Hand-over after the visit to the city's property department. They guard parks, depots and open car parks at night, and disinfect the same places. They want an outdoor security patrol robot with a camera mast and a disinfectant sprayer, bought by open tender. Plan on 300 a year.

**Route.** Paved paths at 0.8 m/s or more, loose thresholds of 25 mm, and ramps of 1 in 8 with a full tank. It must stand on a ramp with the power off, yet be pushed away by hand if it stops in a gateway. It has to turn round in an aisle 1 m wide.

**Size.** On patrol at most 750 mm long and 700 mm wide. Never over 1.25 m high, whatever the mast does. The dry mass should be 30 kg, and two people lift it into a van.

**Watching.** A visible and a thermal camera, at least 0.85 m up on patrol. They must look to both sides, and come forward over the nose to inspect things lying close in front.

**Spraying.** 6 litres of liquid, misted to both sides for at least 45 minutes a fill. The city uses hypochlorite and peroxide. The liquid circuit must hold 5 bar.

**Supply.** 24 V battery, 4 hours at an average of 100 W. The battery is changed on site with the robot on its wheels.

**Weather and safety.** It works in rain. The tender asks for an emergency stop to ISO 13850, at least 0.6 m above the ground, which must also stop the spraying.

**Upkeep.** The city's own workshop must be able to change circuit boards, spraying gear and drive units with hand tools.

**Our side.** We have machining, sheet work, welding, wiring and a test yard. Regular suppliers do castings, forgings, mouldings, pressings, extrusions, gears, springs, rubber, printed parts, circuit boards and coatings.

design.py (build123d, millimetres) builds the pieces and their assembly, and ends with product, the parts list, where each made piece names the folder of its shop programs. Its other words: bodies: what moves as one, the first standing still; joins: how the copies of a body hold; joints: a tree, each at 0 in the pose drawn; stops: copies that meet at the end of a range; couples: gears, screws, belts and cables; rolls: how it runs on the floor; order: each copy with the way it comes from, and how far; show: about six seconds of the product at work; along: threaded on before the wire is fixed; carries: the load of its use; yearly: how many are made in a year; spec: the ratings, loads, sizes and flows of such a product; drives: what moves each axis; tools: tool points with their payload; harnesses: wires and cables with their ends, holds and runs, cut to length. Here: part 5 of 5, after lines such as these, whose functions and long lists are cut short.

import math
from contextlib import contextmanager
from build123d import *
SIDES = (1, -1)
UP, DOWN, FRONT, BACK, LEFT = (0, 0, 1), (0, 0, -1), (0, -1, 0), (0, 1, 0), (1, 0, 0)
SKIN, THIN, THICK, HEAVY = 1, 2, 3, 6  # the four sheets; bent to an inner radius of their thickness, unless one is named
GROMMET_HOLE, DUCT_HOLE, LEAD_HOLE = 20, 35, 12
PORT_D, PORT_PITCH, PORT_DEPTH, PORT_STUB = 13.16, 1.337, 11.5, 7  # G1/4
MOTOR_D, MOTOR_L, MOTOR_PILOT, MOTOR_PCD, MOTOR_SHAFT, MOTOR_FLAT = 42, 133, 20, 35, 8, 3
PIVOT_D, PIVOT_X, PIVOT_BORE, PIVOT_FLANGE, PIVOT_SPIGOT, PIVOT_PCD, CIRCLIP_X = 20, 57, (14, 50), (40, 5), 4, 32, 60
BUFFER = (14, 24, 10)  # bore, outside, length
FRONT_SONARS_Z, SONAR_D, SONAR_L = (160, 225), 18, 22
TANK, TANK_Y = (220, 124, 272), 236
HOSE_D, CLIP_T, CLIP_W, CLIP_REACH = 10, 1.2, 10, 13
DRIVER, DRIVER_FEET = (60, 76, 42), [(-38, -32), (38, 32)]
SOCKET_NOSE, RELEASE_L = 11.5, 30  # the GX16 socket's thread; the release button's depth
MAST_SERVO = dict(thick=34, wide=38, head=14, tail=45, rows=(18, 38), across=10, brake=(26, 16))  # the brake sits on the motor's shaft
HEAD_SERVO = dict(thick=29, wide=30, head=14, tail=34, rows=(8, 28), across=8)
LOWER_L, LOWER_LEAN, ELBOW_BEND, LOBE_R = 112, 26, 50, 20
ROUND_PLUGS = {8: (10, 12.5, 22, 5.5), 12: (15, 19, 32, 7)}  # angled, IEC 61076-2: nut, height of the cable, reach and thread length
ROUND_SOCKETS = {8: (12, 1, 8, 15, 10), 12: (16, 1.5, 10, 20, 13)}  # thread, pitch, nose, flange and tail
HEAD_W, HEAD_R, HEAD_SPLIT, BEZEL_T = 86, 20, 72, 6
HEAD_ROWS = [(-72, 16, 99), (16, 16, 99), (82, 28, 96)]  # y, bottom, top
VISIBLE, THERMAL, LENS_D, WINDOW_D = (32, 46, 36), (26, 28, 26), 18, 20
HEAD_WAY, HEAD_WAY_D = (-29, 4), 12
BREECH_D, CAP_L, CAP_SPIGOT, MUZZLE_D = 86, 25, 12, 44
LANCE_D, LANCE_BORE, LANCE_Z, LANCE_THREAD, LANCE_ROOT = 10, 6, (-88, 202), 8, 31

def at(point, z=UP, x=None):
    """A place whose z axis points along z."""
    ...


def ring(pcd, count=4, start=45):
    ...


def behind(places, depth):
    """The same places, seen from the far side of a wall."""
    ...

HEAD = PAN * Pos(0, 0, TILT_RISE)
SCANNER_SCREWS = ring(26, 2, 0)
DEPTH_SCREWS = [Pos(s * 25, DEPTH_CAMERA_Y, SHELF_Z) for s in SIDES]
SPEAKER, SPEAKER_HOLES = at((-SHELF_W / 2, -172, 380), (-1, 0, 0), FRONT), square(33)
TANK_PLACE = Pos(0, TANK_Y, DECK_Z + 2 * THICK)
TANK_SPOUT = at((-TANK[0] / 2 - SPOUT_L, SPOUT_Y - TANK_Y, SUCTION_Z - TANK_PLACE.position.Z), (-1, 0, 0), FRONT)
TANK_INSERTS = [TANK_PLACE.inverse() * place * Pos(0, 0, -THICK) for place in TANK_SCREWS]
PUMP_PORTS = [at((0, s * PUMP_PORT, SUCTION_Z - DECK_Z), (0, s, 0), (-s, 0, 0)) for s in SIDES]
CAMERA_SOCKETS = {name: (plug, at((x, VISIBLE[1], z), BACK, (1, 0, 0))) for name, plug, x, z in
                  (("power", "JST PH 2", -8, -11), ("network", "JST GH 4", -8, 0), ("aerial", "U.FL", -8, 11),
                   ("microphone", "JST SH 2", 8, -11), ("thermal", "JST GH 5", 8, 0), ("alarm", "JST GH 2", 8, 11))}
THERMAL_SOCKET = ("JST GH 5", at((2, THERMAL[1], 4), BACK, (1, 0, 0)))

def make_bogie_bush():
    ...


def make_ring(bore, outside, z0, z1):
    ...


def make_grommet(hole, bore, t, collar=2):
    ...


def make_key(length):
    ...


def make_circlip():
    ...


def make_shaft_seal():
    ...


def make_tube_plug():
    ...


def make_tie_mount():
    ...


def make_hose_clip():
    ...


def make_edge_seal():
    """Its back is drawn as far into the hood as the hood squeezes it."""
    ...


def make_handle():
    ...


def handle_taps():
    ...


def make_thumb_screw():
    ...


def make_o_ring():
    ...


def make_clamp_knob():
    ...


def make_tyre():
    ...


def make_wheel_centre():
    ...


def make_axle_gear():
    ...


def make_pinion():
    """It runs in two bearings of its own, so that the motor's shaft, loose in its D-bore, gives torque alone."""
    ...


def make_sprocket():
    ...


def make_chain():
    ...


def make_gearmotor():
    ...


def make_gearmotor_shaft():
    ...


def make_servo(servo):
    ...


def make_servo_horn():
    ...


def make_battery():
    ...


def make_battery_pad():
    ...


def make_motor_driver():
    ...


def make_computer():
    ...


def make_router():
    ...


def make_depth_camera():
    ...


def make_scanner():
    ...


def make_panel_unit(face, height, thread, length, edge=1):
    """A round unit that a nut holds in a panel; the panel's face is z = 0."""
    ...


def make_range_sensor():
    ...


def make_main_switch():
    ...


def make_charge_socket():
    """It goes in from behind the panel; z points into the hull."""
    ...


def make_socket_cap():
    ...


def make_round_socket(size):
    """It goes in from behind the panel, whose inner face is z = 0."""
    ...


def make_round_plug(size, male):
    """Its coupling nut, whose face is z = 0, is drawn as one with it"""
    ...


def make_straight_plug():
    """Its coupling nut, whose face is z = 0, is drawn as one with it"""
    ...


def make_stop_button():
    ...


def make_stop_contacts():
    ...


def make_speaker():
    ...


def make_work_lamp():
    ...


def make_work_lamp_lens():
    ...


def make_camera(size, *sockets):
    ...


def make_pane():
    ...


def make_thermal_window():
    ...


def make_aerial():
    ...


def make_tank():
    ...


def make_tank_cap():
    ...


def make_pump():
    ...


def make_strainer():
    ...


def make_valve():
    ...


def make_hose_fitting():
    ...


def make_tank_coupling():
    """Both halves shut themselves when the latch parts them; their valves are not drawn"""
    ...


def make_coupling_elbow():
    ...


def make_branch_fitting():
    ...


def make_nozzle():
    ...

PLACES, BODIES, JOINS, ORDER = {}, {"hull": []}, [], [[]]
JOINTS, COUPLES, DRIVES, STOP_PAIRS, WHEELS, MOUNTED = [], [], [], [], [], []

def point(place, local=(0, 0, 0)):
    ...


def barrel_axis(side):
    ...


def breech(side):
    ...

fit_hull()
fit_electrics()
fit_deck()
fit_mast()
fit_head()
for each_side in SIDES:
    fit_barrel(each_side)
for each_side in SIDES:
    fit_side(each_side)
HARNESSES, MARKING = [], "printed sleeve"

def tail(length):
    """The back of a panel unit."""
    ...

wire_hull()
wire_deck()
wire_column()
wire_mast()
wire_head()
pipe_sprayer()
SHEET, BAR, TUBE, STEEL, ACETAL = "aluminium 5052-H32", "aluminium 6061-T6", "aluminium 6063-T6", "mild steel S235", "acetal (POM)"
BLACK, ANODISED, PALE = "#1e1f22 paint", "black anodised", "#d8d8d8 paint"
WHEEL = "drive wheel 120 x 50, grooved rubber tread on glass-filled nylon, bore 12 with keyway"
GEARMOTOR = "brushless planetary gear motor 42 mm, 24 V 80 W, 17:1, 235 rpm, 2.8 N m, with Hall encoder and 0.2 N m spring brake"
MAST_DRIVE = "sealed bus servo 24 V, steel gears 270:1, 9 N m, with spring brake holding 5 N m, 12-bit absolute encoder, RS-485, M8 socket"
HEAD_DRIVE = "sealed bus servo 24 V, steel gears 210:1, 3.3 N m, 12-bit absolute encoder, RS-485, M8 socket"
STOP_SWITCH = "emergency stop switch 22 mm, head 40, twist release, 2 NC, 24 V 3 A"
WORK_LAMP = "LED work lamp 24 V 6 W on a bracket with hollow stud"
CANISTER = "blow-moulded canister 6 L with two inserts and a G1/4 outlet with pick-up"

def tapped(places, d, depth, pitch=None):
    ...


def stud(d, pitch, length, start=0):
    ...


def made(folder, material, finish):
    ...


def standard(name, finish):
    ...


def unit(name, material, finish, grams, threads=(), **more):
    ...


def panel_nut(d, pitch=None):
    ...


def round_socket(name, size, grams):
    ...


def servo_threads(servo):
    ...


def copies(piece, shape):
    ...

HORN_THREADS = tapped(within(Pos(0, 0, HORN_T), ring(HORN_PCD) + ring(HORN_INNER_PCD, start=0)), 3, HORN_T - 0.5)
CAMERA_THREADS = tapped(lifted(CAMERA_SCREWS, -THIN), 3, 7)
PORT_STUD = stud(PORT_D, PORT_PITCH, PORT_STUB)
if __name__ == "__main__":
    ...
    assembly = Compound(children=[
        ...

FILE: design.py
        *copies("Key 4x4x20", make_key(20)),  # Key 4x4x20
        *copies("Circlip", make_circlip()),  # Circlip
        *copies("Thrust washer", make_ring(PIVOT_D + 0.1, 28, 0, 1)),  # Thrust washer
        *copies("Bogie bush", make_bogie_bush()),  # Bogie bush
        *copies("Shaft seal", make_shaft_seal()),  # Shaft seal
        *copies("Buffer", make_ring(*BUFFER[:2], 0, BUFFER[2])),  # Buffer
        *copies("Tube plug", make_tube_plug()),  # Tube plug
        *copies("Motor grommet", make_grommet(LEAD_HOLE, 8, THIN)),  # Motor grommet
        *copies("Hull grommet", make_grommet(GROMMET_HOLE, 6, THICK)),  # Hull grommet
        *copies("Plate grommet", make_grommet(GROMMET_HOLE, 15, THIN)),  # Plate grommet
        *copies("Hose grommet", make_grommet(GROMMET_HOLE, HOSE_D, THICK)),  # Hose grommet
        *copies("Bulkhead grommet", make_grommet(GROMMET_HOLE, 4.5, SKIN)),  # Bulkhead grommet
        *copies("Duct grommet", make_grommet(DUCT_HOLE, 28, THICK, 6)),  # Duct grommet
        *copies("Cable bush", make_ring(8, HEAD_WAY_D - 0.1, 0, 8)),  # Cable bush
        *copies("Tie mount", make_tie_mount()),  # Tie mount
        *copies("Hose clip", make_hose_clip()),  # Hose clip
        *copies("Edge seal", make_edge_seal()),  # Edge seal
        *copies("Handle", make_handle()),  # Handle
        *copies("Clamp knob", make_clamp_knob()),  # Clamp knob
        *copies("Thumb screw", make_thumb_screw()),  # Thumb screw
        *copies("Lance seal", make_o_ring()),  # Lance seal
        *copies("Wheel centre", make_wheel_centre()),  # Wheel centre
        *copies("Tyre", make_tyre()),  # Tyre
        *copies("Axle bevel gear", make_axle_gear()),  # Axle bevel gear
        *copies("Bevel pinion", make_pinion()),  # Bevel pinion
        *copies("Sprocket", make_sprocket()),  # Sprocket
        *copies("Chain", make_chain()),  # Chain
        *copies("Gearmotor", make_gearmotor()),  # Gearmotor
        *copies("Gearmotor shaft", make_gearmotor_shaft()),  # Gearmotor shaft
        *copies("Mast servo", make_servo(MAST_SERVO)),  # Mast servo
        *copies("Mast servo horn", make_servo_horn()),  # Mast servo horn
        *copies("Head servo", make_servo(HEAD_SERVO)),  # Head servo
        *copies("Head servo horn", make_servo_horn()),  # Head servo horn
        *copies("Battery", make_battery()),  # Battery
        *copies("Battery pad", make_battery_pad()),  # Battery pad
        *copies("Motor driver", make_motor_driver()),  # Motor driver
        *copies("Computer", make_computer()),  # Computer
        *copies("Cellular router", make_router()),  # Cellular router
        *copies("Depth camera", make_depth_camera()),  # Depth camera
        *copies("Laser scanner", make_scanner()),  # Laser scanner
        *copies("Ultrasonic sensor", make_range_sensor()),  # Ultrasonic sensor
        *copies("Main switch", make_main_switch()),  # Main switch
        *copies("Charge socket", make_charge_socket()),  # Charge socket
        *copies("Socket cap", make_socket_cap()),  # Socket cap
        *copies("Mast socket", make_round_socket(12)),  # Mast socket
        *copies("Camera socket", make_round_socket(8)),  # Camera socket
        *copies("Mast plug", make_round_plug(12, True)),  # Mast plug
        *copies("Camera plug", make_round_plug(8, True)),  # Camera plug
        *copies("Servo plug", make_round_plug(8, False)),  # Servo plug
                *copies("Foot servo plug", make_straight_plug()),  # Foot servo plug
        *copies("Breather", make_panel_unit(17, 6, 12, 10, 2)),  # Breather
        *copies("Emergency stop button", make_stop_button()),  # Emergency stop button
        *copies("Emergency stop contacts", make_stop_contacts()),  # Emergency stop contacts
        *copies("Brake release button", make_panel_unit(18, 2, 16, RELEASE_L)),  # Brake release button
        *copies("Loudspeaker", make_speaker()),  # Loudspeaker
        *copies("Work lamp", make_work_lamp()),  # Work lamp
        *copies("Work lamp lens", make_work_lamp_lens()),  # Work lamp lens
        *copies("Marker lamp", make_panel_unit(34, 9, 12, 12, 6)),  # Marker lamp
        *copies("Beacon", make_panel_unit(34, 17, 12, 10, 12)),  # Beacon
        *copies("Microphone", make_panel_unit(13, 26, 8, 7, 4)),  # Microphone
        *copies("Aerial", make_aerial()),  # Aerial
        *copies("Visible camera", make_camera(VISIBLE, *CAMERA_SOCKETS.values())),  # Visible camera
        *copies("Thermal camera", make_camera(THERMAL, THERMAL_SOCKET)),  # Thermal camera
        *copies("Camera window", make_pane()),  # Camera window
        *copies("Thermal window", make_thermal_window()),  # Thermal window
        *copies("Tank", make_tank()),  # Tank
        *copies("Tank cap", make_tank_cap()),  # Tank cap
        *copies("Tank coupling", make_tank_coupling()),  # Tank coupling
        *copies("Coupling elbow", make_coupling_elbow()),  # Coupling elbow
        *copies("Pump", make_pump()),  # Pump
        *copies("Strainer", make_strainer()),  # Strainer
        *copies("Solenoid valve", make_valve()),  # Solenoid valve
        *copies("Hose fitting", make_hose_fitting()),  # Hose fitting
        *copies("Branch fitting", make_branch_fitting()),  # Branch fitting
        *copies("Nozzle", make_nozzle()),  # Nozzle
    ])

product = {
    "name": "Outdoor security patrol robot with camera mast and disinfectant sprayer",
    "yearly": 300,
    "pieces": {
        "Tray": made("tray", SHEET, BLACK),
        "Front plate": made("front_plate", SHEET, BLACK),
        "Rear plate": made("rear_plate", SHEET, BLACK),
        "Left wall": made("left_wall", SHEET, BLACK),
        "Right wall": made("right_wall", SHEET, BLACK),
        "Deck": made("deck", SHEET, BLACK),
        "Side gasket": made("side_gasket", "foam", "black rubber"),  # soft closed-cell EPDM, ASTM D1056 2A0: 14 kPa at most at 25 %, as a firmer foam bows the cover
        "Side plate": made("side_plate", SHEET, BLACK),
        "Sign": made("sign", SHEET, "white paint"),
        "Corner strip": made("corner_strip", SHEET, PALE),
        "Left guard": made("left_guard", STEEL, BLACK),
        "Right guard": made("right_guard", STEEL, BLACK),
        "Nose": made("nose", "ASA", "black plastic"),
        "Scanner window": made("scanner_window", "acrylic", "black plastic"),  # the grade that passes infrared
        "Bumper": made("bumper", STEEL, BLACK),
        "Bumper bracket": made("bumper_bracket", STEEL, BLACK),
        "Hood": made("hood", SHEET, BLACK),
        "Hood front": made("hood_front", SHEET, BLACK),
        "Hood rear": made("hood_rear", SHEET, BLACK),
        "Bulkhead": made("bulkhead", SHEET, BLACK),
        "Stop pedestal": made("stop_pedestal", "ASA", "black plastic"),
        "Stop panel": made("stop_panel", SHEET, "yellow paint"),
        "Cheek trim": made("cheek_trim", SHEET, PALE),
        "Type plate": made("type_plate", SHEET, PALE),
        "Front shelf": made("front_shelf", SHEET, BLACK),
        "Tank cradle": made("tank_cradle", SHEET, BLACK),
        "Battery cradle": made("battery_cradle", SHEET, ANODISED),
        "Battery hatch": made("battery_hatch", SHEET, BLACK),
        "Hatch gasket": made("hatch_gasket", "foam", "black rubber"),  # from the same roll as the side gaskets
        "Electronics rack": made("electronics_rack", SHEET, "aluminium"),
        "Rack post": made("rack_post", BAR, "aluminium"),
        "Board carrier": made("board_carrier", SHEET, "aluminium"),
        "Control board": made("control_board", "FR4", "green plastic"),
        "Power board": made("power_board", "FR4", "green plastic"),
        "Bogie case A": made("bogie_case_a", BAR, ANODISED),
        "Bogie case B": made("bogie_case_b", BAR, ANODISED),
        "Bogie plate": made("bogie_plate", BAR, ANODISED),
        "Motor flange": made("motor_flange", BAR, ANODISED),
        "Motor housing": made("motor_housing", "ASA", "black plastic"),
        "Drive axle": made("drive_axle", "stainless steel 303", "stainless steel"),
        "Trailing axle": made("trailing_axle", "stainless steel 303", "stainless steel"),
        "Bogie pivot": made("bogie_pivot", "stainless steel 303", "stainless steel"),
        "Pivot housing": made("pivot_housing", BAR, ANODISED),
        "Stop post": made("stop_post", BAR, ANODISED),
        "Pivot doubler": made("pivot_doubler", SHEET, ANODISED),
        "Chain shoe": made("chain_shoe", ACETAL, "black plastic"),
        "Column foot": made("column_foot", SHEET, BLACK),
        "Column": made("column", TUBE, BLACK),
        "Mast seat": made("mast_seat", BAR, ANODISED),
        "Foot cover": made("foot_cover", "PA12", BLACK),
        "Lower link": made("lower_link", SHEET, ANODISED),
        "Elbow cover": made("elbow_cover", "PA12", BLACK),
        "Upper link": made("upper_link", SHEET, ANODISED),
        "Idler hub": made("idler_hub", BAR, ANODISED),
        "Pan housing": made("pan_housing", BAR, ANODISED),
        "Pan spindle": made("pan_spindle", BAR, ANODISED),
        "Pan stop": made("pan_stop", SHEET, ANODISED),
        "Neck yoke": made("neck_yoke", SHEET, ANODISED),
        "Lower head shell": made("lower_head_shell", "ASA", "black plastic"),
        "Upper head shell": made("upper_head_shell", "ASA", "black plastic"),
        "Bezel": made("bezel", "PA12", BLACK),
        "Camera carrier": made("camera_carrier", SHEET, ANODISED),
        "Barrel beam": made("barrel_beam", SHEET, BLACK),
        "Barrel fork": made("barrel_fork", SHEET, ANODISED),
        "Barrel": made("barrel", TUBE, ANODISED),
        "Breech cap": made("breech_cap", "PVC", "black plastic"),  # wetted: it bears hypochlorite and peroxide
        "Muzzle cap": made("muzzle_cap", ACETAL, "black plastic"),
        "Lance": made("lance", "stainless steel 316", "blackened steel"),
        "Trunnion": made("trunnion", BAR, ANODISED),
        "Clamp bush": made("clamp_bush", "stainless steel 303", "blackened steel"),
        "Pivot bush": made("pivot_bush", "stainless steel 303", "blackened steel"),
        "Button screw M3x6": standard("ISO7380 M3x6", "blackened steel"),
        "Button screw M3x8": standard("ISO7380 M3x8", "blackened steel"),
        "Button screw M3x16": standard("ISO7380 M3x16", "blackened steel"),
        "Button screw M4x8": standard("ISO7380 M4x8", "blackened steel"),
        "Button screw M4x10": standard("ISO7380 M4x10", "blackened steel"),
        "Button screw M4x12": standard("ISO7380 M4x12", "blackened steel"),
        "Button screw M5x12": standard("ISO7380 M5x12", "blackened steel"),
        "Button screw M5x16": standard("ISO7380 M5x16", "blackened steel"),
        "Button screw M6x10": standard("ISO7380 M6x10", "blackened steel"),
        "Button screw M6x16": standard("ISO7380 M6x16", "blackened steel"),
        "Button screw M8x20": standard("ISO7380 M8x20", "blackened steel"),
        "Cap screw M3x6": standard("ISO4762 M3x6", "blackened steel"),
        "Cap screw M3x12": standard("ISO4762 M3x12", "blackened steel"),
        "Cap screw M3x25": standard("ISO4762 M3x25", "blackened steel"),
        "Cap screw M4x12": standard("ISO4762 M4x12", "blackened steel"),
        "Cap screw M4x16": standard("ISO4762 M4x16", "blackened steel"),
        "Cap screw M4x20": standard("ISO4762 M4x20", "blackened steel"),
        "Cap screw M6x25": standard("ISO4762 M6x25", "blackened steel"),
        "Wheel screw": standard("ISO7380 M5x12", "stainless steel"),
        "Cover screw": standard("ISO7380 M6x10", "stainless steel"),
        "Bright screw M4x10": standard("ISO7380 M4x10", "stainless steel"),
        "Set screw M5x30": standard("ISO4026 M5x30", "stainless steel"),
        "Nut M5": standard("ISO4032 M5", "stainless steel"),
        "Clinch nut M4": standard("CLINCH M4", "stainless steel"),
        "Clinch nut M5": standard("CLINCH M5", "stainless steel"),
        "Clinch nut M6": standard("CLINCH M6", "stainless steel"),
        "Standoff M3": standard("STANDOFF M3x8", "stainless steel"),
        "Standoff M4": standard("STANDOFF M4x6", "stainless steel"),
        "Standoff M6": standard("STANDOFF M6x6", "stainless steel"),
        "Insert M3": {"bought": "INSERT M3x6"},
        "Insert M4": {"bought": "INSERT M4x8"},
        "Axle bearing outer": {"bought": "BEARING 6001"},
        "Axle bearing inner": {"bought": "BEARING 6001"},
        "Pinion bearing outer": {"bought": "BEARING 6802"},
        "Pinion bearing inner": {"bought": "BEARING 6802"},
        "Pinion tail bearing outer": {"bought": "BEARING 6801"},
        "Pinion tail bearing inner": {"bought": "BEARING 6801"},
        "Pan bearing outer": {"bought": "BEARING 6805"},
        "Pan bearing inner": {"bought": "BEARING 6805"},
        "Idler bearing outer": {"bought": "BEARING 688"},
        "Idler bearing inner": {"bought": "BEARING 688"},
        "Panel nut M8": panel_nut(8),
        "Panel nut M10": panel_nut(10),
        "Panel nut M12": panel_nut(12),
        "Panel nut M16": panel_nut(16),

        "Panel nut M18": panel_nut(18),
        "Panel nut M22": panel_nut(22),
        "Socket nut": panel_nut(16, ROUND_SOCKETS[12][1]),
        "Cover washer": unit("large washer ISO 7093 M6", "stainless steel 304", "stainless steel", 2.8),
        "Wheel washer": unit("large washer ISO 7093 M5", "stainless steel 304", "blackened steel", 1.2),
        "Key 4x4x10": unit("parallel key DIN 6885 A 4 x 4 x 10", "stainless steel 316", "stainless steel", 1.2),
        "Key 4x4x20": unit("parallel key DIN 6885 A 4 x 4 x 20", "stainless steel 316", "stainless steel", 2.4),
        "Circlip": unit("shaft circlip DIN 471 20 x 1.2", "stainless spring steel 301", "stainless steel", 1.3, flexible=True),
        "Thrust washer": unit("shim ring DIN 988 20 x 28 x 1", "stainless steel 304", "stainless steel", 2.4),
        "Bogie bush": unit("flanged plain bush 20 x 23 x 16.5, flange 30, plastic", "filled pa6 with solid lubricant", "dark grey plastic", 3.1),
        "Shaft seal": unit("rotary shaft seal 12 x 22 x 7, type AS, nbr", "rubber NBR", "black rubber", 4.1),
        "Buffer": unit("polyurethane buffer ring 24 x 14 x 10, 90 Shore A", "TPU", "black rubber", 3.6),
        "Tube plug": unit("ribbed plug for round tube 25 x 1.5", "LDPE", "black plastic", 3, flexible=True),
        "Motor grommet": unit("rubber grommet 12 x 8 x 2", "rubber EPDM", "black rubber", 0.7),
        "Hull grommet": unit("slit rubber grommet 20 x 6 x 3, gripping", "rubber EPDM", "black rubber", 2.5),
        "Plate grommet": unit("rubber grommet 20 x 15 x 2", "rubber EPDM", "black rubber", 1.5),
        "Hose grommet": unit("rubber grommet 20 x 10 x 3, gripping", "rubber EPDM", "black rubber", 2.2),
        "Bulkhead grommet": unit("slit rubber grommet 20 x 4.5 x 1, gripping", "rubber EPDM", "black rubber", 1.9),
        "Duct grommet": unit("collared rubber grommet 35 x 28 x 3, collar 6 high", "rubber EPDM", "black rubber", 6),
        "Cable bush": unit("rubber cable bush 12 x 8 x 8", "rubber EPDM", "black rubber", 0.6),
        "Tie mount": unit("self-adhesive cable tie mount 19 x 19", "ABS", "black plastic", 0.8),
        "Hose clip": unit("nylon P-clip 10, for M4", "PA6", "black plastic", 0.85),
        "Edge seal": unit("edge seal for 1 mm sheet, from the roll", "rubber EPDM", "black rubber", 18),
        "Handle": unit("bow handle, holes 132 apart, with M5 bushes, 1000 N", "PA6-GF30", "black plastic", 55, tapped(handle_taps(), 5, 12)),
        "Clamp knob": unit("star knob 40, M8x20 stud, DIN 6336", "PA6-GF30", "black plastic", 29, [stud(8, 1.25, 20)]),
        "Thumb screw": unit("knurled thumb screw M5 x 12, with collar, head 20 x 11.5", "stainless steel 303", "stainless steel", 15.7, [stud(5, 0.8, 12)]),
        "Lance seal": {"bought": "ORING 8x2", "material": "rubber FKM", "finish": "black rubber"},
        "Wheel centre": unit(WHEEL, "PA6-GF30", "black plastic", 100),
        "Tyre": unit(WHEEL, "rubber", "black rubber", 290),
        "Axle bevel gear": unit("bevel gear 1.5:1, module 1.5, 24 teeth, case-hardened, bore 12 with keyway", "case-hardening steel 16MnCr5", "steel", 48),
        "Bevel pinion": unit("bevel pinion 1.5:1, module 1.5, 16 teeth, case-hardened, ground shank 15 and 12, D-bore 8", "case-hardening steel 16MnCr5", "steel", 33),
        "Sprocket": unit("sprocket 04C-1, 16 teeth, hardened, bore 12 with keyway", "carbon steel C45", "steel", 38),
        "Chain": unit("roller chain 04C-1, 60 pitches, endless", "steel", "steel", 53),
        "Gearmotor": unit(GEARMOTOR, "steel", "steel", 780, tapped(behind(ring(MOTOR_PCD), 0), 4, 8)),
        "Gearmotor shaft": unit(GEARMOTOR, "steel", "steel", 20),
        "Mast servo": unit(MAST_DRIVE, "aluminium 6061", ANODISED, 200, servo_threads(MAST_SERVO)),
        "Mast servo horn": unit(MAST_DRIVE, "steel", "blackened steel", 25, HORN_THREADS),
        "Head servo": unit(HEAD_DRIVE, "aluminium 6061", ANODISED, 75, servo_threads(HEAD_SERVO)),
        "Head servo horn": unit(HEAD_DRIVE, "steel", "blackened steel", 25, HORN_THREADS),
        "Battery": unit("lithium battery pack 24 V 20 Ah with BMS protection and thermistor, 40 A, 29.4 V full, XT90 socket", "PVC", "blue plastic", 3800),
        "Battery pad": unit("self-adhesive foam pad 90 x 90 x 12 with slip film, squeezed to 8", "foam", "dark grey rubber", 6),
        "Motor driver": unit("dual brushless motor driver 24 V 2 x 7 A, CAN, with 24 V enable input", "aluminium 6061", "aluminium", 190, tapped([at((x, y, 0), DOWN) for x, y in DRIVER_FEET], 4, 8)),
        "Computer": unit("fanless vision computer 9 to 36 V 20 W with network switch, one 24 V PoE port, CAN and audio amplifier", "aluminium 6061", "dark grey paint", 480),
        "Cellular router": unit("outdoor cellular router with built-in aerials, PoE 24 V 6 W", "ASA", "black plastic", 220, [stud(16, 1, 15)]),
        "Depth camera": unit("USB depth camera 5 V 2.4 W", "ASA", "black plastic", 210, tapped([at((place.position.X, 0, 0), DOWN) for place in DEPTH_SCREWS], 4, 9)),
        "Laser scanner": unit("planar laser scanner, 12 m, 5 V 1 W", "PC", "black plastic", 45, tapped(SCANNER_SCREWS, 3, 7)),
        "Ultrasonic sensor": unit("sealed ultrasonic range sensor M18, 3.3 to 5 V 0.1 W", "ASA", "black plastic", 14, [stud(SONAR_D, 1, SONAR_L)]),
        "Main switch": unit("rotary battery switch 48 V 30 A", "PA6", "red plastic", 45, [stud(22, 1.5, 34)]),
        "Charge socket": unit("circular charging socket GX16, 3 pins, 7 A", "zinc", "chrome", 12, [stud(16, 1, SOCKET_NOSE)]),
        "Socket cap": unit("knurled sealing cap for GX16", "zinc", "chrome", 9, tapped([Pos()], 16, 5, 1)),
        "Mast socket": round_socket("panel socket M12 A-coded, 8 pins, IP67, rear mounting M16 x 1.5", 12, 18),
        "Camera socket": round_socket("panel socket M8, 6 pins, IP67, rear mounting M12 x 1", 8, 8),
        "Mast plug": unit("angled plug M12 A-coded, 8 pins, male, IP67", "PA6", "black plastic", 16, [stud(12, 1, ROUND_PLUGS[12][3])]),
        "Camera plug": unit("angled plug M8, 6 pins, male, IP67", "PA6", "black plastic", 6, [stud(8, 1, ROUND_PLUGS[8][3])]),
        "Servo plug": unit("angled plug M8, 4 pins, female, IP67", "PA6", "black plastic", 6, tapped([tail(0)], 8, ROUND_PLUGS[8][3], 1)),
                "Foot servo plug": unit("straight plug M8, 4 pins, female, IP67", "PA6", "black plastic", 6, tapped([tail(0)], 8, ROUND_PLUGS[8][3], 1)),
        "Breather": unit("membrane breather vent M12 x 1, IP67", "PA6", "black plastic", 3, [stud(12, 1, 10)]),
        "Emergency stop button": unit(STOP_SWITCH, "PA6", "red plastic", 28, [stud(22, 1.5, 13)]),
        "Emergency stop contacts": unit(STOP_SWITCH, "PA6", "grey plastic", 28),
        "Brake release button": unit("momentary push button 16 mm, flush, IP67, 1 NO, 36 V 3 A", "stainless steel 304", "stainless steel", 15, [stud(16, 1, 15)]),
        "Loudspeaker": unit("sealed loudspeaker 40 mm, 4 ohm 3 W", "ASA", "black plastic", 45, tapped(SPEAKER_HOLES, 3, 8)),
        "Work lamp": unit(WORK_LAMP, "aluminium A380", BLACK, 130, [stud(12, 1, 10)]),
        "Work lamp lens": unit(WORK_LAMP, "PC", "white plastic", 7),
        "Marker lamp": unit("blue LED marker lamp 24 V 1 W", "PC", "#2c3c8c plastic", 15, [stud(12, 1, 12)]),
        "Beacon": unit("red LED alarm lamp 12 V 1 W", "PC", "#e0143c plastic", 18, [stud(12, 1, 10)]),
        "Microphone": unit("sealed electret microphone M8", "ASA", "black plastic", 6, [stud(8, 0.75, 7)]),
        "Aerial": unit("whip aerial 2.4 GHz with bulkhead stud and lead", "TPU", "black plastic", 9, [stud(8, 0.75, 8)]),
        "Visible camera": unit("HD network camera module with thermal input, Wi-Fi and alarm output, 12 V 5 W", "aluminium 6061", "dark grey paint", 140, CAMERA_THREADS),
        "Thermal camera": unit("radiometric thermal camera core 384 x 288, 5 V 1 W", "aluminium 6061", "dark grey paint", 60, CAMERA_THREADS),
        "Camera window": unit("half-mirrored cover glass 2 mm, cut to shape", "glass", "#a4a2a8 plastic", 26),
        "Thermal window": unit("coated germanium window 20 x 1.5", "glass", "#3a4058 plastic", 2.5),
        "Tank": unit(CANISTER, "HDPE", "#dcdce6 plastic", 420, [*tapped(TANK_INSERTS, 5, 10), *tapped([TANK_SPOUT], PORT_D, PORT_DEPTH, PORT_PITCH), stud(50, 4, 12, TANK[2] + 14)]),
        "Tank cap": unit("vented screw cap 50 with carrying handle", "HDPE", "#4a82dc plastic", 25, tapped([at((0, 0, 0), DOWN)], 50, 12, 4)),
        "Tank coupling": unit("self-sealing quick coupling, body with thumb latch, G1/4, FKM seals", "PP", "grey plastic", 10, [PORT_STUD]),
        "Coupling elbow": unit("self-sealing quick coupling, elbow insert to push-in 10, FKM seals", "PP", "grey plastic", 8),
        "Pump": unit("diaphragm pump 24 V 20 W, IP65, 1 L a minute, with bypass at 4 bar, cut-out at 5 bar and suppression, G1/4", "PP", "black plastic", 520, tapped(PUMP_PORTS, PORT_D, PORT_DEPTH, PORT_PITCH)),
        "Strainer": unit("filler basket strainer 43, 100 mesh", "PP", "grey plastic", 8),
        "Solenoid valve": unit("angle solenoid valve 24 V 5 W, normally shut, IP65, G1/4 to push-in 10", "PP", "grey plastic", 95, [PORT_STUD]),
        "Hose fitting": unit("push-in fitting G1/4 to 10", "PP", "black plastic", 8, [PORT_STUD]),
        "Branch fitting": unit("swivel double-branch push-in fitting G1/4 to 2 x 10", "PP", "#58d096 plastic", 18, [PORT_STUD]),
        "Nozzle": unit("anti-drip misting nozzle M10 x 1, 50 mL a minute at 4 bar", "PP", "black plastic", 3, tapped([at((0, 0, -LANCE_THREAD), DOWN)], LANCE_D, LANCE_THREAD, 1)),
    },
    "bodies": BODIES,
    "joins": JOINS,
    "joints": JOINTS,
    "stops": STOP_PAIRS,
    "couples": COUPLES,
    "drives": DRIVES,
    "rolls": {"along": [0, -1, 0], "wheels": WHEELS},
    "tools": [{"on": "Bezel-1", "at": point(HEAD, (0, HEAD_ROWS[0][0] - BEZEL_T, 57)), "payload_kg": 0},  # the mast carries only its own head
              {"on": "Tank-1", "at": point(TANK_PLACE), "payload_kg": 6}],  # a full tank
    "carries": [{"on": ["Tank-1"], "newtons": 60}],
    "harnesses": HARNESSES,
    "order": ORDER[0],
    "show": [{"light": True, "move": {"roll": 450}, "seconds": 1.5},
             {"move": {"mast foot": LOWER_LEAN, "mast elbow": -LOWER_LEAN, "head pan": 80}, "seconds": 1.2},
             {"move": {"head pan": -80, "head tilt": 30, "left barrel": 20, "right barrel": 20}, "seconds": 1.5},
             {"move": {"mast foot": 60, "mast elbow": -60, "head pan": 0, "head tilt": -20}, "seconds": 1.2},
             {"move": {"roll": 0, "mast foot": 0, "mast elbow": 0, "head tilt": 0, "left barrel": 0, "right barrel": 0}, "seconds": 1.5}],
    "spec": {"grams": 30000, "volts": 24, "watts": 100, "run_hours": 4,
             "flows": [{"of": "water", "bar": 5, "in": point(breech(s), (0, 0, CAP_L + 5)), "out": point(barrel_axis(s), (0, 0, LANCE_Z[1] - 2)), "bore": 5} for s in SIDES]},
}
